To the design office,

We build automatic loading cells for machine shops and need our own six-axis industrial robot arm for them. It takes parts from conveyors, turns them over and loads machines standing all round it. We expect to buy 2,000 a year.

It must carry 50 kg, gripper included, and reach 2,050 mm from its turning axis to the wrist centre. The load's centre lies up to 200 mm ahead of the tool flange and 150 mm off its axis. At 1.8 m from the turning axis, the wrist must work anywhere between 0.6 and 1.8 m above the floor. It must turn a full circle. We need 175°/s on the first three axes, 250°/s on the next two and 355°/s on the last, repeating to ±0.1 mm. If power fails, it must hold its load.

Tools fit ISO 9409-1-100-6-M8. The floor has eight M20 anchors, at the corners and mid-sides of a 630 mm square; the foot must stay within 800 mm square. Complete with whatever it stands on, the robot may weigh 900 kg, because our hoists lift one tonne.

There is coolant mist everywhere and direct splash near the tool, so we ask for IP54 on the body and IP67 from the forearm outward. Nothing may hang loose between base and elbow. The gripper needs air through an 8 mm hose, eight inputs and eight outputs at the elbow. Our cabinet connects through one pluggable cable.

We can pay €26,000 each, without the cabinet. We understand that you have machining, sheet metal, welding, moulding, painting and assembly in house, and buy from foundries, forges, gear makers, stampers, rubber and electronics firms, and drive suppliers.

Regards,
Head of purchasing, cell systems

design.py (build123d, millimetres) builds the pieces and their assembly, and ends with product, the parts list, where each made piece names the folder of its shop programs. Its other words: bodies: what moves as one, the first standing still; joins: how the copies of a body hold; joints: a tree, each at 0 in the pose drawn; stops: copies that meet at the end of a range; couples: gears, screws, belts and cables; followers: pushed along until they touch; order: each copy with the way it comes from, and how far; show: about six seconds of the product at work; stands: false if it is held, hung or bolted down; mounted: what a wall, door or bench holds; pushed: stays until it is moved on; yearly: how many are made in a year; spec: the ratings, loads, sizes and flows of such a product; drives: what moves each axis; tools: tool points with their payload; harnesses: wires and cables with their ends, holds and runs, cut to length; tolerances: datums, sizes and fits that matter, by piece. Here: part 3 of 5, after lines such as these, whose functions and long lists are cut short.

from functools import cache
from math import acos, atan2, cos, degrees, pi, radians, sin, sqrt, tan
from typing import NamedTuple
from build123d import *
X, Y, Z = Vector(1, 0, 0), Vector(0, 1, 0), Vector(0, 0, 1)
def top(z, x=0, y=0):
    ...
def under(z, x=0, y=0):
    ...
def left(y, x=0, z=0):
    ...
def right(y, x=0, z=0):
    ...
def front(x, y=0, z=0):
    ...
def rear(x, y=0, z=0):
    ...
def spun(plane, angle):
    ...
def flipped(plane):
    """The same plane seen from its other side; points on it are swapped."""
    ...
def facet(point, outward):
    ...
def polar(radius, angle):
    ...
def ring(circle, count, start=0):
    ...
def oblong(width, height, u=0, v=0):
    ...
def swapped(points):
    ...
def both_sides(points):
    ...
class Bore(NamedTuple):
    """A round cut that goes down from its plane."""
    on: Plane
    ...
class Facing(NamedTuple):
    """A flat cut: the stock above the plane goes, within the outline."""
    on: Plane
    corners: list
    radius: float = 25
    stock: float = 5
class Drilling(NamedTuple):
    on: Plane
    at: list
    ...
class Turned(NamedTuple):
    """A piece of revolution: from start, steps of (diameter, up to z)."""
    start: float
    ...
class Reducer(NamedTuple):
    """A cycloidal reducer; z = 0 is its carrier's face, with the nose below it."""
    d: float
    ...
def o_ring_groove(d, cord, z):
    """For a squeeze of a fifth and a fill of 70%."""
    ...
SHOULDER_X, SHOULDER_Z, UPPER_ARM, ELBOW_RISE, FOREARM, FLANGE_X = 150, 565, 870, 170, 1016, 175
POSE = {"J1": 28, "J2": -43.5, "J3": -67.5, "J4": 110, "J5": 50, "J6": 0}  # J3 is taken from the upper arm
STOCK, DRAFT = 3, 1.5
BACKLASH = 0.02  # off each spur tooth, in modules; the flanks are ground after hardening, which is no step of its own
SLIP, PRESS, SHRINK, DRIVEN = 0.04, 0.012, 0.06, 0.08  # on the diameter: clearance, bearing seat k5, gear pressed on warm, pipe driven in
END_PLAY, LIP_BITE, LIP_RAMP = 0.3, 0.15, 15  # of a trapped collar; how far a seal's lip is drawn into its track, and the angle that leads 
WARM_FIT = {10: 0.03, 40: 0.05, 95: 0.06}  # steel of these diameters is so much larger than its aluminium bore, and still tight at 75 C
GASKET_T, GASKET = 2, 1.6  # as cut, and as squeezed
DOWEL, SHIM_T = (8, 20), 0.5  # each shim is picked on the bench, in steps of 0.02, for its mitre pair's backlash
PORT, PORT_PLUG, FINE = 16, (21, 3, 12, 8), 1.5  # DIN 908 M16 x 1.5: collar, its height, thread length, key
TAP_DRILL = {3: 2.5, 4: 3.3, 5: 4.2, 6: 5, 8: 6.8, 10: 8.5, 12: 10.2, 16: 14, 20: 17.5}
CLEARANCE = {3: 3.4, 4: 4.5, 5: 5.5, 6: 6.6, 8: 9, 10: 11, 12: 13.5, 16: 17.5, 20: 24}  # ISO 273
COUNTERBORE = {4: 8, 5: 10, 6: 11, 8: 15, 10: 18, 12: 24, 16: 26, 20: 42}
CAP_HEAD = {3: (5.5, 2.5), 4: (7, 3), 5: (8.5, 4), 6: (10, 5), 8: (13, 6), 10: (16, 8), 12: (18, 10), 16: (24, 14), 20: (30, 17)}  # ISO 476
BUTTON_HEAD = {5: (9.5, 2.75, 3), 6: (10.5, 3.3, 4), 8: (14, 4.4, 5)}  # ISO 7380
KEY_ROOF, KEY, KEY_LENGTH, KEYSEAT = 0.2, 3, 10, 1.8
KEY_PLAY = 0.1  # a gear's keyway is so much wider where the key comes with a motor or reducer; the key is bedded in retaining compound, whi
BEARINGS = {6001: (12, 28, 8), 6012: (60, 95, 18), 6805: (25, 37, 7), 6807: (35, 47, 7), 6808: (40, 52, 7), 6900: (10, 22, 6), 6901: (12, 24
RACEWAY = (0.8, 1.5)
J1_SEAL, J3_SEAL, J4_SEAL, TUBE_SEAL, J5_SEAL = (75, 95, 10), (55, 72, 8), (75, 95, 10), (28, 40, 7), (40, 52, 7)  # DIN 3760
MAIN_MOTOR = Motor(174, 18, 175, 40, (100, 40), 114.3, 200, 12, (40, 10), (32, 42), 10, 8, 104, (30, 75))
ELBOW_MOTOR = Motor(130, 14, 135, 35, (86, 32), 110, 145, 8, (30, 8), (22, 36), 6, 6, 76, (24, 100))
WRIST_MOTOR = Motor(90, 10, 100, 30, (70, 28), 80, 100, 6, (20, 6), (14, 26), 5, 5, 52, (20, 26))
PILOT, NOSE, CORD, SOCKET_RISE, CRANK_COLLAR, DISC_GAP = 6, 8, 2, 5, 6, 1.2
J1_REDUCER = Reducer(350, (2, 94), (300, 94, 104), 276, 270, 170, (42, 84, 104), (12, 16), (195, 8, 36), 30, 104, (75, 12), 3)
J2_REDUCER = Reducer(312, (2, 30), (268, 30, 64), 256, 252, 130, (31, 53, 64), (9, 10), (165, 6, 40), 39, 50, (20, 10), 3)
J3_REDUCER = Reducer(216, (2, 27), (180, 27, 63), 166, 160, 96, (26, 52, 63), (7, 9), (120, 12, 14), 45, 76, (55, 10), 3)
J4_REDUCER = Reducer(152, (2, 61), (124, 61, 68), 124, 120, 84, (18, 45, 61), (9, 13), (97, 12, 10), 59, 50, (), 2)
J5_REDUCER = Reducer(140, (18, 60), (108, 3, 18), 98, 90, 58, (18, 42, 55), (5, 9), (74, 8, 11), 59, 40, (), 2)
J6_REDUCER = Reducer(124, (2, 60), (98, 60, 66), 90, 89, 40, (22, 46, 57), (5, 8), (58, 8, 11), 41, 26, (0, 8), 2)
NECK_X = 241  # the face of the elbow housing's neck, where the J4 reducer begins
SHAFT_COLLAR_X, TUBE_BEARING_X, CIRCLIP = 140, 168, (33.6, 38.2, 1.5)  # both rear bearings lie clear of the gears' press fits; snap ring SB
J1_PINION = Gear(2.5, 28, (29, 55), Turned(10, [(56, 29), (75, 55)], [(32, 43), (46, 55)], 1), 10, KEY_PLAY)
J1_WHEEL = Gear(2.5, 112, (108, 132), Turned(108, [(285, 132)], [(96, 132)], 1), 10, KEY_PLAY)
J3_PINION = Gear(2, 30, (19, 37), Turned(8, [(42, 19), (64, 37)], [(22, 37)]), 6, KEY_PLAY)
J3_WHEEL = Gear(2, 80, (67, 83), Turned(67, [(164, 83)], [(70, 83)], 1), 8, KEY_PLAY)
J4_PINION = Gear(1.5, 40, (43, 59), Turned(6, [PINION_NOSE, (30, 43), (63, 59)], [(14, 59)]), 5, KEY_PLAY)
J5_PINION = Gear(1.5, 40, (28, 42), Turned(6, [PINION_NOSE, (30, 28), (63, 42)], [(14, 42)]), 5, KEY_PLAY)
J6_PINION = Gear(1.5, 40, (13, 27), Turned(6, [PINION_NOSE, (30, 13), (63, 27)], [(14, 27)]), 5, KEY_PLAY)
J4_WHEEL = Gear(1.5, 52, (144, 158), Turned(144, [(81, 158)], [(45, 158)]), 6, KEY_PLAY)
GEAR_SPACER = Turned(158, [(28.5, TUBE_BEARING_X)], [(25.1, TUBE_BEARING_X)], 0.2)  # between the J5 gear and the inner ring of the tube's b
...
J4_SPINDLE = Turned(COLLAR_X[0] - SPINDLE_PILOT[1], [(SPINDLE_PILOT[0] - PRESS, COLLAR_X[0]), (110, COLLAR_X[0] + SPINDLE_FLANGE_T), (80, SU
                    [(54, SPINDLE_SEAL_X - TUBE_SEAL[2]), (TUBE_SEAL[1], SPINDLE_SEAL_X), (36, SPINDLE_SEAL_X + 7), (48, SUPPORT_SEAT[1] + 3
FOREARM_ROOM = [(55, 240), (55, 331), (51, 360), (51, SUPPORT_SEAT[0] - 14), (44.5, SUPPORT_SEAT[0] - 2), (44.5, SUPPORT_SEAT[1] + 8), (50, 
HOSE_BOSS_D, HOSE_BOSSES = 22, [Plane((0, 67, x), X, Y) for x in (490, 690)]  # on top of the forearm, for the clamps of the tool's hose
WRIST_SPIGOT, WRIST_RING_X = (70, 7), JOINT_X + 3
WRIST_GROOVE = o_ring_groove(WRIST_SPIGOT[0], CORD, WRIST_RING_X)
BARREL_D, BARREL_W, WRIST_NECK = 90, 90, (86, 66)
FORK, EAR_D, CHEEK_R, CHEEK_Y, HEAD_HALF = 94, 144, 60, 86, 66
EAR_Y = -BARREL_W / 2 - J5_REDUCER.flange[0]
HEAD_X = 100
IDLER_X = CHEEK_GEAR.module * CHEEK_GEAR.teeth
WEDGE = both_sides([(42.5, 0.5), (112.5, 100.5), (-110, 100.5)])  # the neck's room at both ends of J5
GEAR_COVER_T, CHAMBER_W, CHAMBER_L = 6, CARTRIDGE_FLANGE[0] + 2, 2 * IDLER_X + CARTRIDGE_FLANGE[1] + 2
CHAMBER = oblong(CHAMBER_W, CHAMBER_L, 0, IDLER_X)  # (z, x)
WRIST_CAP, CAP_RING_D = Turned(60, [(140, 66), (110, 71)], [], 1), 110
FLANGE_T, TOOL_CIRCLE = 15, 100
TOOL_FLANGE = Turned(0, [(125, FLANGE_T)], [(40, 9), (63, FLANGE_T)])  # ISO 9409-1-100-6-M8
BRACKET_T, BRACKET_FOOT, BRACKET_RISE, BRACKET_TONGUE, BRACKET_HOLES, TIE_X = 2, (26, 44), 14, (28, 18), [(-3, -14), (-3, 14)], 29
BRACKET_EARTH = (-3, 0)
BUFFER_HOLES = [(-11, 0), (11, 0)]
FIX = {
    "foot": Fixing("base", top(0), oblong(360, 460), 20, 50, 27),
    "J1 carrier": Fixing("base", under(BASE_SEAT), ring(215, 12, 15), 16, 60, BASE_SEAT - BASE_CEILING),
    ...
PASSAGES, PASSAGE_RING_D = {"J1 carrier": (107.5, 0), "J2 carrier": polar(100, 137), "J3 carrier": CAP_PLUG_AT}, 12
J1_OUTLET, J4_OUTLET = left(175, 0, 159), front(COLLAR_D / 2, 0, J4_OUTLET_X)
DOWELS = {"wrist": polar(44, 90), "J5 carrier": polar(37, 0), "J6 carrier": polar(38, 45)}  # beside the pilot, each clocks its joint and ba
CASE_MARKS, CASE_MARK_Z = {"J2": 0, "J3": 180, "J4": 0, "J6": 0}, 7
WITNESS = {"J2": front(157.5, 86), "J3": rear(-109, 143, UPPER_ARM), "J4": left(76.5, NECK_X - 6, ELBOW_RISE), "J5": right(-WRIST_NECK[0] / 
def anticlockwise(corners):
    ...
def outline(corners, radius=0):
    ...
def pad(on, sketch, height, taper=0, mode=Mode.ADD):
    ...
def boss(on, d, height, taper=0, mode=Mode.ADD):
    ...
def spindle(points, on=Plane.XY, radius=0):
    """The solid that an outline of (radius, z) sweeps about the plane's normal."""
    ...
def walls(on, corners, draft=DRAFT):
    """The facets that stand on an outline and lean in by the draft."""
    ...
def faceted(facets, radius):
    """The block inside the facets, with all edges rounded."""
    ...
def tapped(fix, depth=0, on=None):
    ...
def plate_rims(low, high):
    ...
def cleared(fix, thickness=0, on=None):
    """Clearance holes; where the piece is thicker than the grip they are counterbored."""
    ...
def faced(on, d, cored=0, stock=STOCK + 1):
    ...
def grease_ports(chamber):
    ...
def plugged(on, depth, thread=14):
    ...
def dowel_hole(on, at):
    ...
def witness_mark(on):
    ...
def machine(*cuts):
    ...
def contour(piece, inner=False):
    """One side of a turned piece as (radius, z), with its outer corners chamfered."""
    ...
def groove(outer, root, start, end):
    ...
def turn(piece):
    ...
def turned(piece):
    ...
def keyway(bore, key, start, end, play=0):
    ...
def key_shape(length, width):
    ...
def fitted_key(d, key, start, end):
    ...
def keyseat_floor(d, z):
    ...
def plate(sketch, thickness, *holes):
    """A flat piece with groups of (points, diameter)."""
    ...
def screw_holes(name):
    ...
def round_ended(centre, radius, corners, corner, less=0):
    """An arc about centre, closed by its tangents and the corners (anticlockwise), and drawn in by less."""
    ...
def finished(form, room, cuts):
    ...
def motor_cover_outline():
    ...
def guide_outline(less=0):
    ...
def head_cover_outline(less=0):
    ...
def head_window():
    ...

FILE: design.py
# ================================================================ forearm, drawn along z
def forearm_outline():
    spigot, nose = (WRIST_SPIGOT[0] - SLIP) / 2, JOINT_X + WRIST_SPIGOT[1]
    return [(0, COLLAR_X[0]), *contour(COLLAR), *FOREARM_SKIN, *contour(WRIST_FLANGE), (spigot, JOINT_X), (spigot, nose - 1), (spigot - 1, nose), (0, nose)]


def cast_disc(on, d, start, end):
    """A disc with stock on its faces, which are drafted both ways along the plane's x."""
    lean = d / 2 * tan(radians(DRAFT))
    side = [(d / 2 + 1, start - STOCK), (d / 2 + 1, end + STOCK)]
    roof = Plane.XZ * outline([(0, start - STOCK - lean), *side, (0, end + STOCK + lean), *((-x, z) for x, z in side[::-1])])
    return on * (Solid.make_cylinder(d / 2, end - start + 20, top(start - 10)) & Solid.extrude(Pos(0, -d) * roof.face(), Y * 2 * d))


def hose_bosses():
    return [cast_disc(seat, HOSE_BOSS_D, -12, -STOCK) for seat in HOSE_BOSSES]


def flutes():
    flute = Solid.extrude(Pos(0, -50) * (Plane.XZ * outline(FLUTE)).face(), Y * 100)
    return [Rot(0, 0, angle) * flute for angle in FLUTE_ANGLES]


def forearm_form():
    with BuildPart() as part:
        add(spindle([(0, FOREARM_SKIN[0][1]), *FOREARM_SKIN, (0, FOREARM_SKIN[-1][1])]))
        add(flutes(), mode=Mode.SUBTRACT)
        for d, start, end in ((COLLAR_D, *COLLAR_X), (WRIST_FLANGE_D, JOINT_X - WRIST_FLANGE_T, JOINT_X), (WRIST_SPIGOT[0], JOINT_X, JOINT_X + WRIST_SPIGOT[1])):
            add(cast_disc(top(0), d + 2 * STOCK, start, end))
        add(hose_bosses())
    return part.part


def forearm_room():
    return spindle([(0, FOREARM_ROOM[0][1] - 20), *FOREARM_ROOM, (0, FOREARM_ROOM[-1][1] + 4)], radius=6)


FOREARM_CUTS = {
    "reducer pilot": Bore(under(COLLAR_X[0]), J4_REDUCER.spigot[0], COLLAR_FLOOR - COLLAR_X[0], 110, 1, True),
    "way to the support": Bore(under(COLLAR_FLOOR), 100, SUPPORT_SEAT[0] - COLLAR_FLOOR),
    "support seat": Bore(under(SUPPORT_SEAT[0]), BEARINGS[6012][1] - WARM_FIT[95], SUPPORT_SEAT[1] - SUPPORT_SEAT[0], 89, 1.5, True),
    "seal seat": Bore(top(JOINT_X + WRIST_SPIGOT[1]), TUBE_SEAL[1], TUBE_SEAL[2] + 1, 34, 0.5, True),
    "collar holes": Drilling(under(COLLAR_X[0]), FIX["J4 case"].at, CLEARANCE[6], FIX["J4 case"].grip + 1),
    "flange holes": Drilling(top(JOINT_X), FIX["wrist"].at, CLEARANCE[6], WRIST_FLANGE_T + 1),
    "dowel hole": dowel_hole(top(JOINT_X), DOWELS["wrist"][::-1]),
    "grease outlet": plugged(J4_OUTLET, 18, 16),
    **{f"hose thread {k}": Drilling(seat.offset(1), [(0, 0)], TAP_DRILL[6], 13, (6, 11)) for k, seat in enumerate(HOSE_BOSSES, 1)},
}


def make_forearm():
    with BuildPart() as part:
        revolve(Plane.XZ * outline(forearm_outline()), Axis.Z)
        add(flutes(), mode=Mode.SUBTRACT)
        add(hose_bosses())
        add(forearm_room(), mode=Mode.SUBTRACT)
        groove(*WRIST_GROOVE)
        machine(*FOREARM_CUTS.values())
    return part.part


# ================================================================ wrist, drawn about its centre
@cache
def wrist_housing_form():
    flange = [(0, WRIST_JOINT - 10), (WRIST_FLANGE_D / 2, WRIST_JOINT - 10), (WRIST_FLANGE_D / 2, -120), (44, -116), (31, -103), (0, -103)]
    with BuildPart() as part:
        add(cast_disc(left(0), BARREL_D, -BARREL_W / 2, BARREL_W / 2))
        with BuildSketch(front(-125)):
            SlotOverall(*WRIST_NECK)
        extrude(amount=120)
        add(spindle(flange, front(0), 2))
        for side in (1, -1):
            split(bisect_by=facet((WRIST_JOINT - STOCK - 1, 0, 0), (40, 0, side)))
    return part.part


@cache
def wrist_housing_room():
    with BuildPart() as part:
        add(spindle([(0, -84), (26, -80), (26, 22), (22, 27), (22, 80), (0, 84)], left(0)))
        add(spindle([(0, -184), (25, -180), (25, -35), (29.5, -29), (29.5, -8), (20, 4), (0, 4)], front(0)))
    return part.part


WRIST_HOUSING_CUTS = {
    "forearm face": faced(rear(WRIST_JOINT), WRIST_FLANGE_D + 10, 50, 6),
    "forearm pilot": Bore(rear(WRIST_JOINT), WRIST_SPIGOT[0], SHIM_T - PINION_COLLAR[0] - WRIST_JOINT, 50, 1, True),
    "cartridge seat": Bore(rear(SHIM_T - PINION_COLLAR[0]), PINION_SEAT, 93, 50, 0.5, True),
    "threads for the cartridge": tapped(FIX["pinion cartridge"], on=rear(SHIM_T - PINION_COLLAR[0])),
    "forearm dowel hole": dowel_hole(rear(WRIST_JOINT), DOWELS["wrist"]),
    "carrier dowel hole": dowel_hole(right(-BARREL_W / 2), DOWELS["J5 carrier"]),
    "J5 witness mark": witness_mark(WITNESS["J5"]),
    "threads for the forearm": tapped(FIX["wrist"], on=rear(WRIST_JOINT)),
    "reducer face": faced(right(-BARREL_W / 2), BARREL_D + 10, 52, 5),
    "reducer pilot": Bore(right(-BARREL_W / 2), J5_REDUCER.nose, 60, 52, 1, True),
    "threads for the J5 carrier": tapped(FIX["J5 carrier"]._replace(length=68), on=right(-BARREL_W / 2)),
    "cheek face": faced(left(BARREL_W / 2), BARREL_D + 10, 44, 5),
    "bearing relief": Bore(left(BARREL_W / 2), 48, 22, 44),
    "support bearing seat": Bore(left(BARREL_W / 2), BEARINGS[6808][1], 15, 48, 1, True),
}


def make_wrist_housing():
    return finished(wrist_housing_form(), wrist_housing_room(), WRIST_HOUSING_CUTS)


def cheek_outline(radius, half, reach):
    return round_ended((0, 0), radius, [(half, reach), (-half, reach)], 5)


@cache
def wrist_head_form():
    with BuildPart() as part:
        pad(left(EAR_Y - STOCK), cheek_outline(CHEEK_R, HEAD_HALF, HEAD_X + 4.5), CHEEK_Y - EAR_Y + 2 * STOCK, 1)
        boss(left(EAR_Y - STOCK), EAR_D, -FORK / 2 - EAR_Y + STOCK, DRAFT)
    return part.part


@cache
def wrist_head_room():
    with BuildPart() as part:
        with BuildSketch(right(FORK / 2)):
            Polygon(*anticlockwise(WEDGE), align=None)
            Circle(BARREL_D / 2 + 2)
        extrude(amount=FORK)
        boss(right(-FORK / 2 + 1), BARREL_D, 50, 2)
        pad(left(CHEEK_FLOOR + STOCK, IDLER_X), outline(oblong(CHAMBER_W - 8, CHAMBER_L - 8), 8), CHEEK_Y - CHEEK_FLOOR)
        for x, start in ((0, 40), (2 * IDLER_X, -18)):
            boss(left(start, x), 33, CHEEK_Y - start)
    return part.part


WRIST_HEAD_CUTS = {
    "ear face": Facing(right(EAR_Y), oblong(260, 220, 16), 25),
    "J5 reducer pilot": Bore(right(EAR_Y), J5_REDUCER.spigot[0], -FORK / 2 - EAR_Y + 0.5, BARREL_D, 1, True),
    "threads for the J5 case": tapped(FIX["J5 case"]._replace(length=64)),
    "cheek face": Facing(left(CHEEK_Y), oblong(220, 260, 0, 16), 25),
    "gear chamber": Facing(left(CHEEK_FLOOR), CHAMBER, 10, CHEEK_Y - CHEEK_FLOOR),
    "cross cartridge seat": Bore(left(CHEEK_FLOOR), 40, CHEEK_FLOOR - FORK / 2 + 1, 33, 0.5, True),
    "counter cartridge seat": Bore(left(CHEEK_FLOOR, 2 * IDLER_X), 40, CHEEK_FLOOR - 8, 33, 0.5, True),
    "idler pin hole": Drilling(left(CHEEK_FLOOR, IDLER_X), [(0, 0)], 10, 20, reamed=True),
    **{f"threads for cartridge {k}": tapped(FIX[f"cartridge {k}"]) for k in (1, 2)},
    "threads for the gear cover": tapped(FIX["gear cover"]),
    "front face": Facing(front(HEAD_X), oblong(230, 210, 12), 25, 6),
    "mitre room": Bore(front(HEAD_X), 42, 24),
    "J6 reducer pilot": Bore(front(HEAD_X), J6_REDUCER.spigot[0], 6.5, 42, 0.5, True),
    "threads for the J6 case": tapped(FIX["J6 case"]),
    "J5 witness mark": witness_mark(WITNESS["J5 ear"]),
    **grease_ports("wrist"),
}


def make_wrist_head():
    return finished(wrist_head_form(), wrist_head_room(), WRIST_HEAD_CUTS)


# ================================================================ plates and brackets
PANEL_CUTS = {
    **{f"threads for the {name}": Drilling(top(PLATE_T), FIX[name].at, TAP_DRILL[4], PLATE_T + 3, (4, PLATE_T + 2)) for name in ("battery box", "socket")},
    "earth thread": Drilling(top(PLATE_T), [EARTH_AT], TAP_DRILL[5], PLATE_T + 3, (5, PLATE_T + 2)),
    "standoff holes": Drilling(top(PLATE_T), oblong(BOARD[0] - 9, BOARD[1] - 9, *BOARD_AT), STANDOFF_D, PLATE_T + 3, reamed=True),
}
PANEL_RIMS, SIDE_COVER_RIMS = plate_rims(0, PLATE_T), plate_rims(0, SIDE_COVER_T)


def connector_plate_blank():
    with BuildSketch() as sketch:
        add(outline(CONNECTOR_PLATE, 10))
        add(outline(oblong(BATTERY_WELL + 1, BATTERY_WELL + 1, *BATTERY_AT), 8), mode=Mode.SUBTRACT)
        add(outline(oblong(SOCKET[0] - 6, SOCKET[1] - 6, *SOCKET_AT), 3), mode=Mode.SUBTRACT)
    return plate(sketch.sketch, PLATE_T, ([AIR_AT], 12.5), screw_holes("connector plate"))


def make_connector_plate():
    with BuildPart() as part:
        add(connector_plate_blank())
        machine(*PANEL_CUTS.values(), *PANEL_RIMS.values())
    return part.part


def make_bottom_plate():
    return plate(Circle(BOTTOM_PLATE_D / 2), SHEET_T, screw_holes("bottom plate"))


def make_access_plate():
    return plate(outline(oblong(*ACCESS_PLATE), 8), SHEET_T, screw_holes("wall plate"))


def make_arm_cover():
    return plate(outline(oblong(*ARM_COVER), 10), SHEET_T, screw_holes("arm cover"))


def make_arm_head_cover():
    return plate(head_cover_outline(), SHEET_T, screw_holes("head cover"), ([CAP_PLUG_AT], CAP_PLUG_D))


def elbow_side_cover_blank():
    return plate(outline(SIDE_COVER, 12), SIDE_COVER_T, screw_holes("side cover"))


def make_elbow_side_cover():
    with BuildPart() as part:
        add(elbow_side_cover_blank())
        machine(*SIDE_COVER_RIMS.values())
    return part.part


def gear_cover_outline():
    return cheek_outline(CHEEK_R - 3, HEAD_HALF - 3, HEAD_X)


def make_gear_cover():
    return plate(gear_cover_outline(), GEAR_COVER_T, screw_holes("gear cover"))


GIB_CUTS = {"screw holes": cleared(FIX["gib"], on=top(0))}


def gib_blank():
    return plate(outline(oblong(*GIB[:2], 1), 3), GIB[2])


def make_cradle_gib():
    with BuildPart() as part:
        add(gib_blank())
        machine(*GIB_CUTS.values())
    return part.part


def folded(path, thickness, width):
    """A strip along a centre line of (x, z), bent at a radius of one thickness."""
    with BuildSketch(mode=Mode.PRIVATE) as sketch:
        with BuildLine():
            FilletPolyline(*path, radius=1.5 * thickness)
        trace(line_width=thickness)
    extrude(Plane.XZ * sketch.sketch, width / 2, both=True)


def bracket_plan(tip):
    (length, width), (_, tongue) = BRACKET_FOOT, BRACKET_TONGUE
    return both_sides([(-length / 2, width / 2), (length / 2 - 7, width / 2), (length / 2 - 7, tongue / 2), (tip - 6, tongue / 2), (tip - 6, tongue / 2 + 5), (tip, tongue / 2 + 5)])


def make_cable_bracket():
    riser, tip, low, high = BRACKET_FOOT[0] / 2, BRACKET_FOOT[0] / 2 + BRACKET_TONGUE[0], BRACKET_T / 2, BRACKET_RISE - BRACKET_T / 2
    with BuildPart() as part:
        folded([(-riser, low), (riser, low), (riser, high), (tip, high)], BRACKET_T, BRACKET_FOOT[1])
        pad(top(-1), outline(bracket_plan(tip), BRACKET_T), BRACKET_RISE + 2, mode=Mode.INTERSECT)
        with Locations(*BRACKET_HOLES, BRACKET_EARTH):
            Hole(CLEARANCE[5] / 2)
    return part.part


def make_zero_pointer():
    width, drop, reach = POINTER
    with BuildPart() as part:
        folded([(POINTER_HEEL, POINTER_T / 2), (drop - POINTER_T / 2, POINTER_T / 2), (drop - POINTER_T / 2, reach)], POINTER_T, width)
        with Locations(*swapped(FIX["pointer"].at)):
            Hole(CLEARANCE[FIX["pointer"].size] / 2)
        pad(front(drop - 2 * POINTER_T), outline([(0, reach - POINTER_NOTCH[1]), (POINTER_NOTCH[0], reach), (-POINTER_NOTCH[0], reach)]), 3 * POINTER_T, mode=Mode.SUBTRACT)
    return part.part


ZERO_BLOCK_CUTS = {"screw holes": cleared(FIX["zero block"], ZERO_BLOCK[2], top(0)), "zero mark": witness_mark(top(ZERO_BLOCK[2], ZERO_MARK_X - ZERO_BLOCK_X))}


def make_zero_block():
    with BuildPart() as part:
        Box(*ZERO_BLOCK, align=(Align.CENTER, Align.CENTER, Align.MIN))
        machine(*ZERO_BLOCK_CUTS.values())
    return part.part


SWING_CUTS = {"eye": Drilling(top(SWING_T), [(0, 0)], SWING_PIN.outside[0][0], SWING_T + 2, reamed=True)}


def swing_stop_blank():
    with BuildPart() as part:
        with BuildSketch(top(0, SWING_REACH / 2)):
            SlotCenterToCenter(SWING_REACH, SWING_W)
        extrude(amount=SWING_T)
    return part.part


def make_swing_stop():
    with BuildPart() as part:
        add(swing_stop_blank())
        machine(*SWING_CUTS.values())
    return part.part


def cradle_ends(inward=0):
    return [side(way * (CRADLE[1] / 2 - inward), *CRUSH_AT) for side, way in ((left, 1), (right, -1))]


def cradle_notch():
    """The swing stop lies on either flank; (y, z) from its pivot."""
    apex, rise = (SWING_W + SLIP) / 2 / sin(radians(SWING_LEAN)), 75
    return [(0, -apex), *((side * rise * tan(radians(SWING_LEAN)), rise - apex) for side in (1, -1))]


CRADLE_FACE = front(0, 0, SWING_PIVOT.origin.Z - CRADLE_SEAT.origin.Z)

CRADLE_CUTS = {
    "sole": Facing(under(0), oblong(CRADLE[1] + 50, CRADLE[0] + 20, 0, -CRADLE[0] / 2), 25, STOCK + 1),
    "back": Facing(rear(-CRADLE_FOOT[0]), oblong(CRADLE[2], CRADLE[1] + 60, CRADLE_FOOT[1] + CRADLE[2] / 2), 25, CRADLE[0] - CRADLE_FOOT[0] + 1),
    "notch": Facing(CRADLE_FACE.offset(-SWING_T - 0.5), cradle_notch(), 8, SWING_T + 0.5),
    "room for the eye": Bore(CRADLE_FACE, SWING_W + 6, SWING_T + 0.5),
    "shear screw holes": cleared(FIX["shear"], CRADLE_FOOT[1], top(0)),
    "pivot hole": Drilling(CRADLE_FACE.offset(-SWING_T), [(0, 0)], SWING_PIN.outside[0][0] + 0.2, SWING_T + 1),
    **{f"tube seat {k}": Bore(seat, CRUSH_TUBE[1] + 0.2, CRUSH_SINK) for k, seat in enumerate(cradle_ends(), 1)},
}


@cache
def stop_cradle_form():
    depth, length, height = CRADLE
    flanks = [facet(CRADLE_FACE.origin, (0, *polar(1, angle))).offset(SWING_W / 2 - STOCK) for angle in (-SWING_LEAN, 180 + SWING_LEAN)]
    with BuildPart() as part:
        pad(top(-STOCK), outline(oblong(depth, length, -depth / 2), 4), height + STOCK, DRAFT)
        for back, level in (CRADLE_SHOULDER, [size + STOCK for size in CRADLE_FOOT]):
            add(faceted([*walls(top(level), oblong(depth, 2 * length, -back - depth / 2), -DRAFT), under(level), top(2 * height)], 2), mode=Mode.SUBTRACT)
        add(faceted([*flanks, facet((STOCK - SWING_T, 0, height), (-30, 0, -1)), front(depth), top(2 * height)], 5), mode=Mode.SUBTRACT)
    return part.part


def make_stop_cradle():
    with BuildPart() as part:
        add(stop_cradle_form())
        machine(*CRADLE_CUTS.values())
    return part.part


def make_crush_tube():
    return make_washer(*CRUSH_TUBE)


def make_stop_pin():
    return turned(STOP_PIN)


def make_stop_pad():
    return plate(outline(oblong(*STOP_PAD[:2]), 2), STOP_PAD[2])


def make_encoder_board():
    return plate(outline(oblong(BOARD[1], BOARD[0])), BOARD_T, (FIX["board"].at, 3.2))


# ================================================================ gaskets, drawn as cut
def gasket(fixing, rim, window, *further):
    with BuildSketch() as sketch:
        add(rim)
        add(window, mode=Mode.SUBTRACT)
    return plate(sketch.sketch, GASKET_T, *map(screw_holes, (fixing, *further)))


def make_connector_gasket():
    return gasket("connector plate", outline(CONNECTOR_PLATE, 10), outline(BASE_WINDOW, 12))


def make_battery_gasket():
    return gasket("battery box", outline(oblong(BATTERY_BOX, BATTERY_BOX, *BATTERY_AT), 5), outline(oblong(BATTERY_WELL + 1, BATTERY_WELL + 1, *BATTERY_AT), 10))


def make_motor_cover_gasket():
    return gasket("motor cover", motor_cover_outline(), outline(BAY_WINDOW, 6))


def make_access_gasket():
    return gasket("wall plate", outline(oblong(*ACCESS_PLATE), 8), outline(oblong(*ACCESS_WINDOW), 10))


def make_cable_cover_gasket():
    return gasket("cable cover", guide_outline(), guide_outline(GUIDE_RIM + 2))


def make_arm_gasket():
    return gasket("arm cover", outline(oblong(*ARM_COVER), 10), outline(oblong(*ARM_WINDOW), 14))


def make_arm_head_gasket():
    return gasket("head cover", head_cover_outline(), head_window())


def make_elbow_side_gasket():
    return gasket("side cover", outline(SIDE_COVER, 12), outline(SIDE_GASKET_WINDOW, 14))


def make_hood_gasket():
    return gasket("hood", outline(HOOD_GASKET, 10), outline(HOOD_WINDOW, 10), "hood roof")


def make_gear_cover_gasket():
    return gasket("gear cover", gear_cover_outline(), outline(CHAMBER, 10))


# ================================================================ gears and shafts
def half_tooth(module, teeth, radius, play):
    """Half the angle that an involute tooth of 20 degrees spans at a radius."""
    base = module * teeth / 2 * cos(radians(20))
    roll = acos(min(base / radius, 1))
    return degrees((pi / 2 - play / module) / teeth + tan(radians(20)) - radians(20) - tan(roll) + roll)


def toothed(m, n, play):
    """The outline of n teeth of module m."""
    root, tip = m * (n / 2 - 1.25), m * (n / 2 + 1)
    radii = [root + 0.3 * m + (tip - root - 0.3 * m) * k / 5 for k in range(6)]
    flank = [polar(r, -half_tooth(m, n, r, play)) for r in radii]
    foot = half_tooth(m, n, radii[0], play) + degrees(0.25 * m / root)
    with BuildLine(mode=Mode.PRIVATE) as tooth:
        side = Spline(*flank)
        TangentArc(flank[0], polar(root, -foot), tangent=-(side % 0))
        mirror(about=Plane.XZ)
        ThreePointArc(flank[-1], (tip, 0), (flank[-1][0], -flank[-1][1]))
        ThreePointArc(polar(root, foot), polar(root, 180 / n), polar(root, 360 / n - foot))
    rim = Face(Wire([Rot(0, 0, 360 * k / n) * edge for k in range(n) for edge in tooth.edges()]))
    return rim if rim.normal_at().Z > 0 else -rim


def socket_corners(coupling):
    """The section of a coupling's broach."""
    m, n, low = coupling.module, coupling.teeth, coupling.bore / 2
    radii = [low + (m * (n / 2 + 1.2) - low) * k / 3 for k in range(4)]
    flank = [(r - 0.1 * (r == low), half_tooth(m, n, r, -BACKLASH * m)) for r in radii]
    return [polar(r, 360 * k / n + side * half) for k in range(n) for side in (-1, 1) for r, half in flank[::-side]]


def spur_gear(gear):
    start, end = gear.blank.start, gear.blank.outside[-1][1]
    with BuildPart() as part:
        turn(gear.blank)
        pad(top(start - 1), toothed(gear.module, gear.teeth, BACKLASH * gear.module), end - start + 2, mode=Mode.INTERSECT)
        if gear.key:
            keyway(min(gear.blank.inside)[0], gear.key, start, end, gear.key_play)
    return part.part


def make_j1_pinion():
    return spur_gear(J1_PINION)


def make_j1_centre_gear():
    return spur_gear(J1_WHEEL)


def make_j3_pinion():
    return spur_gear(J3_PINION)


def make_j3_centre_gear():
    return spur_gear(J3_WHEEL)


def make_j4_pinion():
    return spur_gear(J4_PINION)


def make_j5_pinion():
    return spur_gear(J5_PINION)


def make_j6_pinion():
    return spur_gear(J6_PINION)


def make_j4_gear():
    return spur_gear(J4_WHEEL)


def make_j5_gear():
    return spur_gear(J5_WHEEL)


def make_j6_gear():
    return spur_gear(J6_WHEEL)


def make_cheek_gear():
    return spur_gear(CHEEK_GEAR)


def make_idler_gear():
    return spur_gear(IDLER)


def on_cone(mitre, height, across=0, share=1):
    """A point so high above the pitch cone at the heel, drawn toward the apex to a share of its distance."""
    pitch = MITRE_MODULE * mitre.teeth / 2
    return Vector(pitch + height / sqrt(2), across, pitch - height / sqrt(2)) * share


def toe_share(mitre):
    return 1 - mitre.face / on_cone(mitre, 0).length


def mitre_outline(mitre):
    """The blank's outside as (radius, z), from its front face to the end of its hub."""
    toe, under_root = toe_share(mitre), -MITRE_ROOT - 0.3
    cone = [on_cone(mitre, height, 0, share) for height, share in ((under_root, toe), (MITRE_TIP, toe), (MITRE_TIP, 1), (under_root - 2, 1))]
    hub = contour(Turned(cone[-1].Z, mitre.hub, edge=0.3))
    return [*((p.X, p.Z) for p in cone), (hub[1][0], cone[-1].Z), *hub[2:]]


def mitre_gap(mitre, height):
    """Half the width of a tooth gap at the heel."""
    distance, teeth = on_cone(mitre, 0).length, mitre.teeth * sqrt(2)
    flank, play = (distance + height) / cos(pi / 2 / teeth), MITRE_PLAY + MITRE_RELIEF * (height / MITRE_TIP) ** 2
    return (distance + height) * tan(radians(180 / teeth - half_tooth(MITRE_MODULE, teeth, flank, play)))


def mitre_bore(mitre):
    return contour(Turned(mitre_outline(mitre)[0][1], mitre.hub, mitre.inside, 0.3), True)


def mitre_gear(mitre):
    blank = mitre_outline(mitre)
    start, end = blank[0][1], blank[-1][1]
    heights = [0.6 - MITRE_ROOT + (MITRE_ROOT + MITRE_TIP) * k / 6 for k in range(7)]
    sections = []
    for share in (toe_share(mitre) - 0.03, 1.05):
        one, other = ([on_cone(mitre, h, side * mitre_gap(mitre, h), share) for h in heights] for side in (1, -1))
        sections.append(Wire([Edge.make_spline(one), Edge.make_line(one[-1], other[-1]), Edge.make_spline(other[::-1]), Edge.make_three_point_arc(other[0], on_cone(mitre, -MITRE_ROOT, 0, share), one[0])]))
    gap = Solid.make_loft(sections, ruled=True)
    with BuildPart() as part:
        revolve(Plane.XZ * outline([*blank, *reversed(mitre_bore(mitre))]), Axis.Z)
        with PolarLocations(0, mitre.teeth, 180 / mitre.teeth):
            add(gap, mode=Mode.SUBTRACT)
        if mitre.socket:
            pad(top(start), outline(socket_corners(mitre.socket)), end - start, mode=Mode.SUBTRACT)
        else:
            keyway(mitre.inside[0][0], KEY, start, end, mitre.key_play)
    return part.part


def make_j5_mitre_gear():
    return mitre_gear(J5_MITRE)


def make_j6_mitre_gear():
    return mitre_gear(J6_MITRE)


def make_j5_mitre_pinion():
    return mitre_gear(J5_MITRE_PINION)


def make_j6_mitre_pinion():
    return mitre_gear(J6_MITRE_PINION)


def keyed_shaft(shaft, keys, coupling=None):
    with BuildPart() as part:
        turn(shaft)
        if coupling:
            with BuildSketch(top(coupling.face[0] - 1)):
                Circle(coupling.bore)
                add(toothed(coupling.module, coupling.teeth, 0), mode=Mode.SUBTRACT)
            extrude(amount=coupling.face[1] - coupling.face[0] + 2, mode=Mode.SUBTRACT)
        for z in keys:
            pad(keyseat_floor(round(shaft.outside[0][0]), z), key_shape(KEY_LENGTH, KEY), KEY, mode=Mode.SUBTRACT)
    return part.part


def make_j5_drive_tube():
    return keyed_shaft(J5_TUBE, TUBE_KEYS, J5_COUPLING)


def make_j6_drive_shaft():
    return keyed_shaft(J6_SHAFT, SHAFT_KEYS, J6_COUPLING)


def make_cross_shaft():
    return keyed_shaft(CROSS_SHAFT, CROSS_KEYS)


CARTRIDGE_CUTS = {
    **{f"{name} flat": Facing(top(CHEEK_FLOOR - 1), oblong(72, 18, 0, side * (CARTRIDGE_FLANGE[1] / 2 + 9)), 8) for name, side in (("first", 1), ("second", -1))},
    "screw holes": cleared(FIX["cartridge 1"], on=top(CHEEK_FLOOR)),
}


def make_bearing_cartridge():
    with BuildPart() as part:
        turn(CARTRIDGE)
        machine(*CARTRIDGE_CUTS.values())
    return part.part


PINION_CARTRIDGE_CUTS = {"screw holes": cleared(FIX["pinion cartridge"], on=top(PINION_COLLAR[0]))}


def make_pinion_cartridge():
    with BuildPart() as part:
        turn(PINION_CARTRIDGE)
        machine(*PINION_CARTRIDGE_CUTS.values())
    return part.part


def make_cartridge_shim():
    return plate(Circle(PINION_CARTRIDGE.outside[1][0] / 2), SHIM_T, ([(0, 0)], PINION_SEAT + 0.5), screw_holes("pinion cartridge"))


def make_idler_pin():
    return turned(IDLER_PIN)


def make_bearing_spacer():
    return turned(BEARING_SPACER)


def make_gear_spacer():
    return turned(GEAR_SPACER)


SPINDLE_CUTS = {"screw holes": cleared(FIX["J4 carrier"]._replace(grip=SPINDLE_FLANGE_T), on=under(COLLAR_X[0] + SPINDLE_FLANGE_T))}


def make_j4_spindle():
    with BuildPart() as part:
        turn(J4_SPINDLE)
        machine(*SPINDLE_CUTS.values())
    return part.part


def make_j1_cable_pipe():
    return turned(J1_PIPE)


def make_j3_cable_pipe():
    return turned(J3_PIPE)


WRIST_CAP_CUTS = {
    "recess": Bore(under(WRIST_CAP.start), J5_REDUCER.bore, 4),
    "O-ring seat": Bore(under(WRIST_CAP.start), CAP_RING_D, 0.8 * CORD, J5_REDUCER.bore),
    "screw holes": Drilling(under(WRIST_CAP.start), swapped(FIX["J5 case"].at), CLEARANCE[6], 6.5),
    "grease outlet": Drilling(under(WRIST_CAP.start + 4), [(0, 0)], TAP_DRILL[6], 11, (6, 9.5)),
}
TOOL_FLANGE_CUTS = {  # ISO 9409-1-100-6-M8
    "screw holes": cleared(FIX["J6 carrier"], FLANGE_T, top(0)),
    "tool threads": Drilling(top(FLANGE_T), ring(TOOL_CIRCLE, 6), TAP_DRILL[8], FLANGE_T + 4, (8, FLANGE_T + 3)),
    "pin hole": Drilling(top(FLANGE_T), [polar(TOOL_CIRCLE / 2, 90)], 8, FLANGE_T + 3, reamed=True),
    "dowel hole": dowel_hole(top(FLANGE_T), DOWELS["J6 carrier"])._replace(depth=FLANGE_T + 3),
    "J6 witness mark": witness_mark(WITNESS["J6"]),
}


def make_wrist_cap():
    with BuildPart() as part:
        turn(WRIST_CAP)
        machine(*WRIST_CAP_CUTS.values())
    return part.part


def make_tool_flange():
    with BuildPart() as part:
        turn(TOOL_FLANGE)
        machine(*TOOL_FLANGE_CUTS.values())
    return part.part


# ================================================================ bought: motors
def motor_section(motor):
    """The frame's outline: its corners are cut back for the flange screws."""
    across = motor.circle - CAP_HEAD[motor.bolt][0] - 4
    with BuildSketch(mode=Mode.PRIVATE) as sketch:
        Rectangle(motor.side, motor.side)
        Rectangle(across, across, 45, mode=Mode.INTERSECT)
    return sketch.sketch


def motor_sockets(motor):
    """The mouths of the power socket and of the encoder's."""
    return front(motor.side / 2 + SOCKET_RISE, 0, -motor.socket[1]), front(motor.cap[0] / 2 + SOCKET_RISE, 0, -motor.frame - motor.brake - motor.cap[1] / 2)


def make_stator(motor):
    with BuildPart() as part:
        pad(top(-motor.flange), outline(oblong(motor.side, motor.side), 20), motor.flange)
        pad(top(-motor.frame), motor_section(motor), motor.frame - motor.flange)
        turn(Turned(0, [(motor.pilot - SLIP, PILOT)]))
        groove(*o_ring_groove(motor.pilot, CORD, PILOT / 2))
        boss(flipped(motor_sockets(motor)[0]), motor.socket[0], SOCKET_RISE + 1)
        boss(top(-motor.frame), motor.collar[0] + 0.1, motor.frame + PILOT, mode=Mode.SUBTRACT)
        boss(top(8 - motor.frame), motor.core + 1.5, motor.frame - motor.flange - 8, mode=Mode.SUBTRACT)
        machine(Drilling(top(0), ring(motor.circle, 4, 45), CLEARANCE[motor.bolt], motor.flange))
    return part.part


def make_rotor(motor):
    (collar, shoulder), (shaft, tip) = motor.collar, motor.shaft
    with BuildPart() as part:
        turn(Turned(-motor.frame - motor.brake - 8, [(shaft, -motor.frame - 14), (motor.core, -motor.frame - 8), (collar, 8.5 - motor.frame), (motor.core, -motor.flange - 0.5), (collar, shoulder), (shaft, tip)]))
        fitted_key(shaft, motor.key, shoulder, tip)
        boss(under(tip), motor.draw, 3.5 * motor.draw, mode=Mode.SUBTRACT)
    return part.part


def make_brake(motor):
    with BuildPart() as part:
        pad(under(-motor.frame), motor_section(motor), motor.brake)
        chamfer(part.edges().group_by(Axis.Z)[0], 3)
        boss(under(-motor.frame), motor.core + 3, 14.5, mode=Mode.SUBTRACT)
        boss(under(-motor.frame), motor.shaft[0] + 1, motor.brake, mode=Mode.SUBTRACT)
    return part.part


def make_encoder(motor):
    with BuildPart() as part:
        boss(under(-motor.frame - motor.brake), *motor.cap, 3)
        fillet(part.edges().group_by(Axis.Z)[0], 4)
        boss(flipped(motor_sockets(motor)[1]), 16, SOCKET_RISE + 4)
        boss(under(-motor.frame - motor.brake), motor.shaft[0] + 0.2, 9, mode=Mode.SUBTRACT)
    return part.part


# ================================================================ bought: reducers
class Mount(NamedTuple):
    reducer: Reducer
    carrier: str
    carrier_seat: Plane
    case: str
    case_seat: Plane
    shaft: Turned
    key: tuple = ()


MOUNTS = {
    "J1": Mount(J1_REDUCER, "base", J1_AXIS, "turret", J1_AXIS, J1_INPUT, (96, J1_WHEEL.key, *J1_WHEEL.face)),
    "J2": Mount(J2_REDUCER, "upper arm", right(HUB_Y), "turret", right(HUB_Y, SHOULDER_X, SHOULDER_Z), J2_INPUT),
    "J3": Mount(J3_REDUCER, "upper arm", right(HEAD_Y, 0, UPPER_ARM), "elbow", right(HEAD_Y), J3_INPUT, (70, J3_WHEEL.key, *J3_WHEEL.face)),
    "J4": Mount(J4_REDUCER, "elbow", front(NECK_X, 0, ELBOW_RISE), "forearm", front(NECK_X), J4_INPUT, (45, J4_WHEEL.key, -97, -83)),
    "J5": Mount(J5_REDUCER, "forearm", right(-BARREL_W / 2, FOREARM), "head", right(-BARREL_W / 2), J5_INPUT, (J5_MITRE.inside[0][0], KEY, -17, 1)),
    "J6": Mount(J6_REDUCER, "flange", rear(FLANGE_X - FLANGE_T), "head", rear(FLANGE_X - FLANGE_T), J6_INPUT, (J6_MITRE.inside[0][0], KEY, 60, 74)),
}
BOLTED_THROUGH = ("J1 case", "J2 case", "J3 case", "J4 carrier", "J5 carrier", "J5 case", "J6 case")


def reducer_holes(axis, member):
    mount, holes = MOUNTS[axis], []
    seat, thickness = (mount.case_seat, mount.reducer.flange[1] - mount.reducer.flange[0]) if member == "case" else (mount.carrier_seat, 0)
    for name, fix in FIX.items():
        if name.startswith(f"{axis} {member}"):
            on = Plane(seat.location.inverse() * fix.on.location)
            holes.append(cleared(fix, max(thickness, fix.grip), on) if name in BOLTED_THROUGH else tapped(fix, on=on))
            if name in DOWELS:
                holes.append(dowel_hole(flipped(on), DOWELS[name][::-1]) if name in BOLTED_THROUGH else dowel_hole(on, DOWELS[name]))
            if name in PASSAGES:
                holes.append(Drilling(on, [PASSAGES[name]], 6, mount.reducer.cheeks[0] + 0.5, head=(PASSAGE_RING_D, 0.8 * CORD)))
    if member == "case" and axis in CASE_MARKS:
        holes.append(witness_mark(Plane(Rot(0, 0, CASE_MARKS[axis]) * front(mount.reducer.d / 2, 0, CASE_MARK_Z).location)))
    return holes


def spigot_groove(reducer):
    _, start, end = reducer.spigot
    return start + 1.8 * reducer.cord if start == reducer.flange[1] else end - 1.8 * reducer.cord


def bearing_stations(reducer):
    return reducer.cheeks[0] - reducer.bearing[1], reducer.cheeks[1]


def make_reducer_case(axis):
    reducer = MOUNTS[axis].reducer
    spigot, start, end = reducer.spigot
    inside = [(reducer.bore, max(end, reducer.flange[1]))] if reducer.bore < spigot else [(reducer.bore, reducer.cheeks[1] + reducer.bearing[1]), (spigot - 8, end)]
    with BuildPart() as part:
        turn(Turned(min(start, reducer.flange[0]), sorted([(reducer.d, reducer.flange[1]), (spigot - SLIP, end)], key=lambda step: step[1]), inside, 0.8))
        groove(*o_ring_groove(spigot, reducer.cord, spigot_groove(reducer)))
        machine(*reducer_holes(axis, "case"))
    return part.part


def make_reducer_carrier(axis):
    reducer = MOUNTS[axis].reducer
    (near, far, end), (circle, count, post), seat = reducer.cheeks, reducer.posts, reducer.bore - 2 * reducer.bearing[0]
    inside = [*filter(None, [reducer.centre]), (reducer.crank + 0.1, near)]
    with BuildPart() as part:
        turn(Turned(-NOSE, [(reducer.nose - SLIP, 0), (reducer.face, bearing_stations(reducer)[0] - 0.1), (seat - 0.06, near)], inside, 0.8))
        turn(Turned(far, [(seat - 0.06, far + reducer.bearing[1] + 0.1), (seat + 3, end)], [(reducer.crank + 0.1, end)], 0.3))
        with BuildSketch(top(near)):
            with PolarLocations(circle / 2, count, 180 / count):
                Circle(post / 2)
        extrude(amount=far - near)
        groove(*o_ring_groove(reducer.nose, CORD, -NOSE / 2))
        if axis == "J4":
            machine(Bore(top(end), SPINDLE_PILOT[0], SPINDLE_PILOT[1] + END_PLAY, lead=0.5))
        machine(*reducer_holes(axis, "carrier"))
    return part.part


def make_reducer_input(axis):
    mount = MOUNTS[axis]
    crank, (near, far, _) = mount.reducer.crank, mount.reducer.cheeks
    with BuildPart() as part:
        turn(mount.shaft)
        turn(Turned(near + 0.05, [(crank + CRANK_COLLAR, far - 0.05)], [(crank - 2, far - 0.05)], 0.3))
        if axis == "J4":
            boss(under(TUBE_BEARING_X - NECK_X), CIRCLIP[1], CIRCLIP[2] + 0.1, mode=Mode.SUBTRACT)
        if mount.key:
            fitted_key(*mount.key)
        else:
            keyway(MAIN_MOTOR.shaft[0], MAIN_MOTOR.key, J2_INPUT.inside[1][1], J2_INPUT.inside[2][1], KEY_PLAY)
    return part.part


def make_reducer_disc(axis):
    reducer = MOUNTS[axis].reducer
    (near, far, _), (circle, count, post), throw = reducer.cheeks, reducer.posts, reducer.bore / 170
    with BuildPart() as part:
        with BuildSketch():
            with BuildLine():
                Spline(*(polar(reducer.bore / 2 - 0.2 - 2 * throw * (k % 2), 180 * k / reducer.lobes) for k in range(2 * reducer.lobes)), periodic=True)
            make_face()
            Circle((reducer.crank + CRANK_COLLAR) / 2 + 0.3, mode=Mode.SUBTRACT)
            with PolarLocations(circle / 2, count, 180 / count):
                Circle(post / 2 + throw, mode=Mode.SUBTRACT)
        extrude(amount=(far - near - DISC_GAP) / 2 - 0.1)
    return part.part


def make_main_bearing(axis):
    reducer = MOUNTS[axis].reducer
    height, width = reducer.bearing
    return turned(Turned(0, [(reducer.bore, width)], [(reducer.bore - 2 * height, width)]))


# ================================================================ bought: standard parts
def hexagon(across):
    return outline(ring(across / cos(radians(30)), 6))


def make_screw(size, length, button=False):
    head, height, key = BUTTON_HEAD[size] if button else (CAP_HEAD[size][0], size, CAP_HEAD[size][1])
    crown_line = [(head / 2, 0.5), (0.4 * head, 0.65 * height), (0.62 * key, height)] if button else [(head / 2, 0.9 * height), (head / 2 - 0.1 * height, height)]
    with BuildPart() as part:
        revolve(Plane.XZ * outline([(0, -length), (size / 2 - 0.6, -length), (size / 2, 0.6 - length), (size / 2, 0), (head / 2, 0), *crown_line, (0, height)]), Axis.Z)
        pad(under(height), hexagon(key), 0.55 * height, mode=Mode.SUBTRACT)
    return part.part


def make_washer(bore, outside, thickness):
    return plate(Circle(outside / 2), thickness, ([(0, 0)], bore))


def make_inner_ring(number):
    bore, outside, width = BEARINGS[number]
    land = bore + 0.32 * (outside - bore)
    return turned(Turned(0, [(land, width)], [(bore, width)], 0.3, (land, land - 2 * RACEWAY[0], RACEWAY[1], width - RACEWAY[1])))


def make_outer_ring(number):
    bore, outside, width = BEARINGS[number]
    land, track, side = bore + 0.68 * (outside - bore), bore + 0.32 * (outside - bore) - 2 * RACEWAY[0], RACEWAY[1] + 0.05
    return turned(Turned(0, [(outside, width)], [(land, side), (track + 0.1, width - side), (land, width)], 0.3))


def make_lip_seal(bore, outside, width):
    lip, rim = bore / 2 - LIP_BITE, outside / 2
    with BuildPart() as part:
        revolve(Plane.XZ * outline([(lip + 1, 0), (rim, 0), (rim, width), (rim - 2, width), (rim - 2, 2), (lip + 2.5, 2), (lip + 2, width - 1), (lip, width - 1), (lip, width - 3)]), Axis.Z)
    return part.part


def make_o_ring(seat, cord):
    with BuildPart() as part:
        Torus((seat - 0.6 * cord) / 2, cord / 2)
    return part.part


def make_v_ring():
    """It stands on the face that its lip runs on."""
    height, body, fitted = V_RING
    near, far = (BOSS_D / 2 - (DUCT_Y - z - ARM_PARTING) * tan(radians(BOSS_DRAFT)) for z in (fitted - body, fitted))
    with BuildPart() as part:
        revolve(Plane.XZ * outline([(near, fitted - body), (near + height, -LIP_BITE), (near + height, 1), (near + 2, 5), (near + height, 6), (far + height - 1, fitted), (far, fitted)]), Axis.Z)
    return part.part


def make_needle_bearing():
    bore, outside, width = NEEDLE_BEARING
    return turned(Turned(0, [(outside, width)], [(bore + 0.03, width)], 0.6))


def make_idler_clip():
    seat, outside, thickness = CLIP
    with BuildSketch() as sketch:
        Circle(outside / 2)
        add(outline(both_sides([(0, 0.4 * seat), (outside / 2, 0.45 * seat)])), mode=Mode.SUBTRACT)
    return plate(sketch.sketch, thickness, ([(0, 0)], seat))


def socket_plug(piece, key, depth):
    with BuildPart() as part:
        turn(piece)
        pad(under(piece.outside[-1][1]), hexagon(key), depth, mode=Mode.SUBTRACT)
    return part.part


def make_port_plug():
    collar, height, length, key = PORT_PLUG
    return socket_plug(Turned(-length, [(PORT, 0), (collar, height)]), key, 7.5)


def make_fixture_plug():
    return socket_plug(Turned(-10, [(8, 0)]), 4, 4)


def make_key():
    with BuildPart() as part:
        pad(top(0), key_shape(KEY_LENGTH, KEY), KEY)
    return part.part


def make_grease_nipple():
    with BuildPart() as part:
        turn(Turned(-6, [(6, 3), (4.5, 7), (6.5, 11)], edge=0.6))
        pad(top(0), hexagon(9), 3.5)
    return part.part


def make_air_fitting():
    with BuildPart() as part:
        turn(Turned(-AIR_TAIL, [(10, -14), (12, 10), (15, 26)], [(5, 26)]))
        pad(top(0), hexagon(22), 10)
    return part.part


def make_air_valve():
    """The elbow's air fitting: its wider body holds a non-return valve, and a button at the side vents the tool's hose."""
    with BuildPart() as part:
        turn(Turned(-AIR_TAIL, [(10, -14), (12, 10), (20, 36), (15, 48)], [(5, 48)]))
        pad(top(0), hexagon(22), 10)
        boss(left(8, 0, 28), 7, 6)
    return part.part


def make_air_nut():
    return plate(hexagon(18), 6, ([(0, 0)], 12))


def make_standoff():
    return make_washer(3, STANDOFF_D, PLATE_T + STANDOFF)


def make_buffer():
    with BuildPart() as part:
        Box(*BUFFER, align=(Align.CENTER, Align.CENTER, Align.MIN))
        fillet(part.edges().filter_by(Axis.Z), 4)
        for x, y in BUFFER_HOLES:  # slots, so that it is set against its ledge
            for d, z in ((CLEARANCE[8], 0), (COUNTERBORE[8], FIX["buffers"].grip)):
                pad(top(z, x, y), key_shape(d + 3, d), BUFFER[2], mode=Mode.SUBTRACT)
    return part.part


def make_pin(d, length):
    return turned(Turned(0, [(d, length)], edge=0.8))


def make_diamond_pin(d, length):
    """Its upper half is a sliding fit, f6, and is relieved along x, toward the round fit that it works with."""
    with BuildPart() as part:
        turn(Turned(0, [(d, length / 2), (d - SLIP / 2, length)], edge=0.8))
        with BuildSketch(top(length / 2)):
            Circle(d)
            Polygon((0.4 * d, 0), (0, 0.65 * d), (-0.4 * d, 0), (0, -0.65 * d), align=None, mode=Mode.SUBTRACT)
        extrude(amount=length, mode=Mode.SUBTRACT)
    return part.part


def make_swing_pin():
    return turned(SWING_PIN)


def make_shim(bore, outside):
    return make_washer(bore + 0.1, outside, SHIM_T)


def make_circlip(opening, seat, thickness):
    with BuildSketch() as sketch:
        Circle(seat / 2)
        add(outline(oblong(seat / 2, 7, seat / 2)), mode=Mode.SUBTRACT)
    return plate(sketch.sketch, thickness, ([(0, 0)], opening))


def make_cable_bush(axis):
    (wall, length, lip), bore = CABLE_BUSH, BUSH_BORES[axis]
    with BuildPart() as part:
        boss(under(0), bore, length)
        boss(top(0), bore + 5, lip)
        Hole(bore / 2 - wall)
        fillet(part.edges().group_by(Axis.Z)[-1].sort_by(SortBy.RADIUS)[0], lip - 0.5)
    return part.part

def make_cap_plug():
    return turned(Turned(-7, [(CAP_PLUG_D + 2 * BARB, -SHEET_T - 0.2), (CAP_PLUG_D - 0.2, 0), (CAP_PLUG_D + 5, 3)], [(CAP_PLUG_D - 2.4, 0), (0, 3)], 0.7))


def cell_places():
    return oblong(CELL[0] + 3, CELL[0] + 3)


def make_battery_box():
    with BuildPart() as part:
        pad(top(-BATTERY_SINK), outline(oblong(BATTERY_WELL, BATTERY_WELL), 10), BATTERY_SINK + BATTERY_RISE)
        pad(top(0), outline(oblong(BATTERY_BOX, BATTERY_BOX), 5), FIX["battery box"].grip)
        with Locations(top(BATTERY_RISE)):
            with Locations(*cell_places()):
                Hole(CELL[0] / 2 + 0.8, CELL[1])
            Hole(2, 14)
        with Locations(*oblong(86, 86)):
            Hole(CLEARANCE[4] / 2)
    return part.part


def make_battery_cap():
    with BuildPart() as part:
        pad(top(0), outline(oblong(BATTERY_WELL + 4, BATTERY_WELL + 4), 12), FIX["battery cap"].grip)
        fillet(part.edges().group_by(Axis.Z)[-1], 3)
        Hole(CLEARANCE[4] / 2)
        pad(top(0), cap_seal_outline(0.5), GASKET, mode=Mode.SUBTRACT)
    return part.part


def cap_seal_outline(room=0):
    with BuildSketch(mode=Mode.PRIVATE) as sketch:
        RectangleRounded(BATTERY_WELL + 2 * room, BATTERY_WELL + 2 * room, 10 + room)
        RectangleRounded(BATTERY_WELL - 4.6 - 2 * room, BATTERY_WELL - 4.6 - 2 * room, 7.7 - room, mode=Mode.SUBTRACT)
    return sketch.sketch


def make_battery_cap_seal():
    return plate(cap_seal_outline(), GASKET_T)


def make_cell():
    return turned(Turned(0, [(CELL[0], CELL[1] - 1.5), (9, CELL[1])]))


def make_base_socket():
    with BuildPart() as part:
        pad(top(0), outline(oblong(SOCKET[0] + 22, SOCKET[1]), 4), FIX["socket"].grip)
        pad(top(0), outline(oblong(*SOCKET), 5), SOCKET_RIM)
        pad(top(-SOCKET_SINK), outline(oblong(SOCKET[0] - 9, SOCKET[1] - 9), 3), SOCKET_SINK)
        with Locations(*oblong(130, 32)):
            Hole(CLEARANCE[4] / 2)
    return part.part


def make_cable_plug():
    with BuildPart() as part:
        pad(top(SOCKET_RIM), outline(oblong(*SOCKET), 5), HOOD_H)
        chamfer(part.edges().group_by(Axis.Z)[-1], 3)
        neck = top(SOCKET_RIM + HOOD_H, GLAND[0])
        pad(neck, hexagon(GLAND_D + 3), 7)
        boss(neck, GLAND_D, GLAND[1])
        bend_centre = neck.from_local_coords((-GLAND_BEND, 0, GLAND[1]))
        revolve(part.faces().sort_by()[-1], Axis(bend_centre, -Y), 90)
        pad(Plane(bend_centre + Z * GLAND_BEND, Y, -X), hexagon(GLAND_D + 6), GLAND_NUT)
        for end in (-1, 1):
            pad(top(SOCKET_RIM, end * 46), outline(oblong(16, SOCKET[1] + 8), 2), 16)
    return part.part


def make_tool_socket():
    with BuildPart() as part:
        pad(top(0), outline(oblong(38, 38), 4), FIX["tool socket"].grip)
        turn(Turned(-SOCKET_SINK, [(21.5, 3), (26, 22), (30, 44), (20, 52)], edge=1))
        with Locations(*FIX["tool socket"].at):
            Hole(CLEARANCE[4] / 2)
    return part.part


# ================================================================ where each body stands
FRAME = {"turret": Pos(0, 0, PEDESTAL_H) * Rot(0, 0, 180)}
FRAME["base"] = FRAME["turret"] * Rot(0, 0, -POSE["J1"])
FRAME["upper arm"] = FRAME["turret"] * Pos(SHOULDER_X, 0, SHOULDER_Z) * Rot(0, POSE["J2"], 0)
FRAME["elbow"] = FRAME["upper arm"] * Pos(0, 0, UPPER_ARM) * Rot(0, -POSE["J3"], 0)
FRAME["forearm"] = FRAME["elbow"] * Pos(0, 0, ELBOW_RISE) * Rot(POSE["J4"], 0, 0)
FRAME["head"] = FRAME["forearm"] * Pos(FOREARM, 0, 0) * Rot(0, POSE["J5"], 0)
FRAME["flange"] = FRAME["head"] * Rot(POSE["J6"], 0, 0)


def point(body, at=(0, 0, 0)):
    return [round(v, 3) for v in (FRAME[body] * Pos(*at)).position]


def way(body, along):
    return [round(v, 6) for v in (FRAME[body] * Pos(*along)).position - FRAME[body].position]


MOTORS = {  # kind, size, body, flange with z along the shaft and x toward the power socket
    "J1": ("Main", MAIN_MOTOR, "turret", Plane(J1_MOTOR_SEAT.origin, X, -Z)),
    "J2": ("Main", MAIN_MOTOR, "turret", Plane(J2_MOTOR_SEAT.origin, -Z, Y)),
    "J3": ("Elbow", ELBOW_MOTOR, "elbow", Plane(J3_MOTOR_SEAT.origin, -X, Y)),
    **{axis: ("Wrist", WRIST_MOTOR, "elbow", Plane(WRIST_MOTOR_SEATS[axis].origin, side, X)) for axis, side in (("J4", -Z), ("J5", -Y), ("J6", -Y))},
}
ENCODER_TURN = {"J1": 300, "J2": 90, "J3": 0, "J4": 0, "J5": 45, "J6": 45}  # of its socket from the power socket
SHAFTS = {  # each body that spins: the link that carries it, and its axis there
    **{f"{axis} rotor": (body, seat) for axis, (_, _, body, seat) in MOTORS.items()},
    **{f"{axis} input": (mount.case, mount.case_seat) for axis, mount in MOUNTS.items() if mount.key},
    "J5 tube": ("forearm", front(0)), "J6 shaft": ("forearm", front(0)),
    "swing stop": ("base", spun(SWING_PIVOT, -SWING_LEAN)), "cross shaft": ("head", left(0)), "idler": ("head", left(0, IDLER_X)), "counter shaft": ("head", left(0, 2 * IDLER_X)),
}
FRAME.update({name: FRAME[body] * seat.location for name, (body, seat) in SHAFTS.items()})


def engage(fixed, fixed_teeth, free, free_teeth, pitch_point=None):
    """Turns the free shaft until its teeth stand in the gaps of the fixed one."""
    planes = [Plane(FRAME[name]) for name in (fixed, free)]
    pitch_point = Vector(pitch_point or (planes[0].origin * free_teeth + planes[1].origin * fixed_teeth) / (fixed_teeth + free_teeth))
    angles = [degrees(atan2(p.Y, p.X)) for p in (plane.to_local_coords(pitch_point) for plane in planes)]
    runs = [plane.z_dir.cross(pitch_point - plane.origin) for plane in planes]
    sense = 1 if runs[0].dot(runs[1]) > 0 else -1
    FRAME[free] *= Rot(0, 0, angles[1] + (180 - sense * angles[0] * fixed_teeth) / free_teeth)
    return sense * fixed_teeth / free_teeth
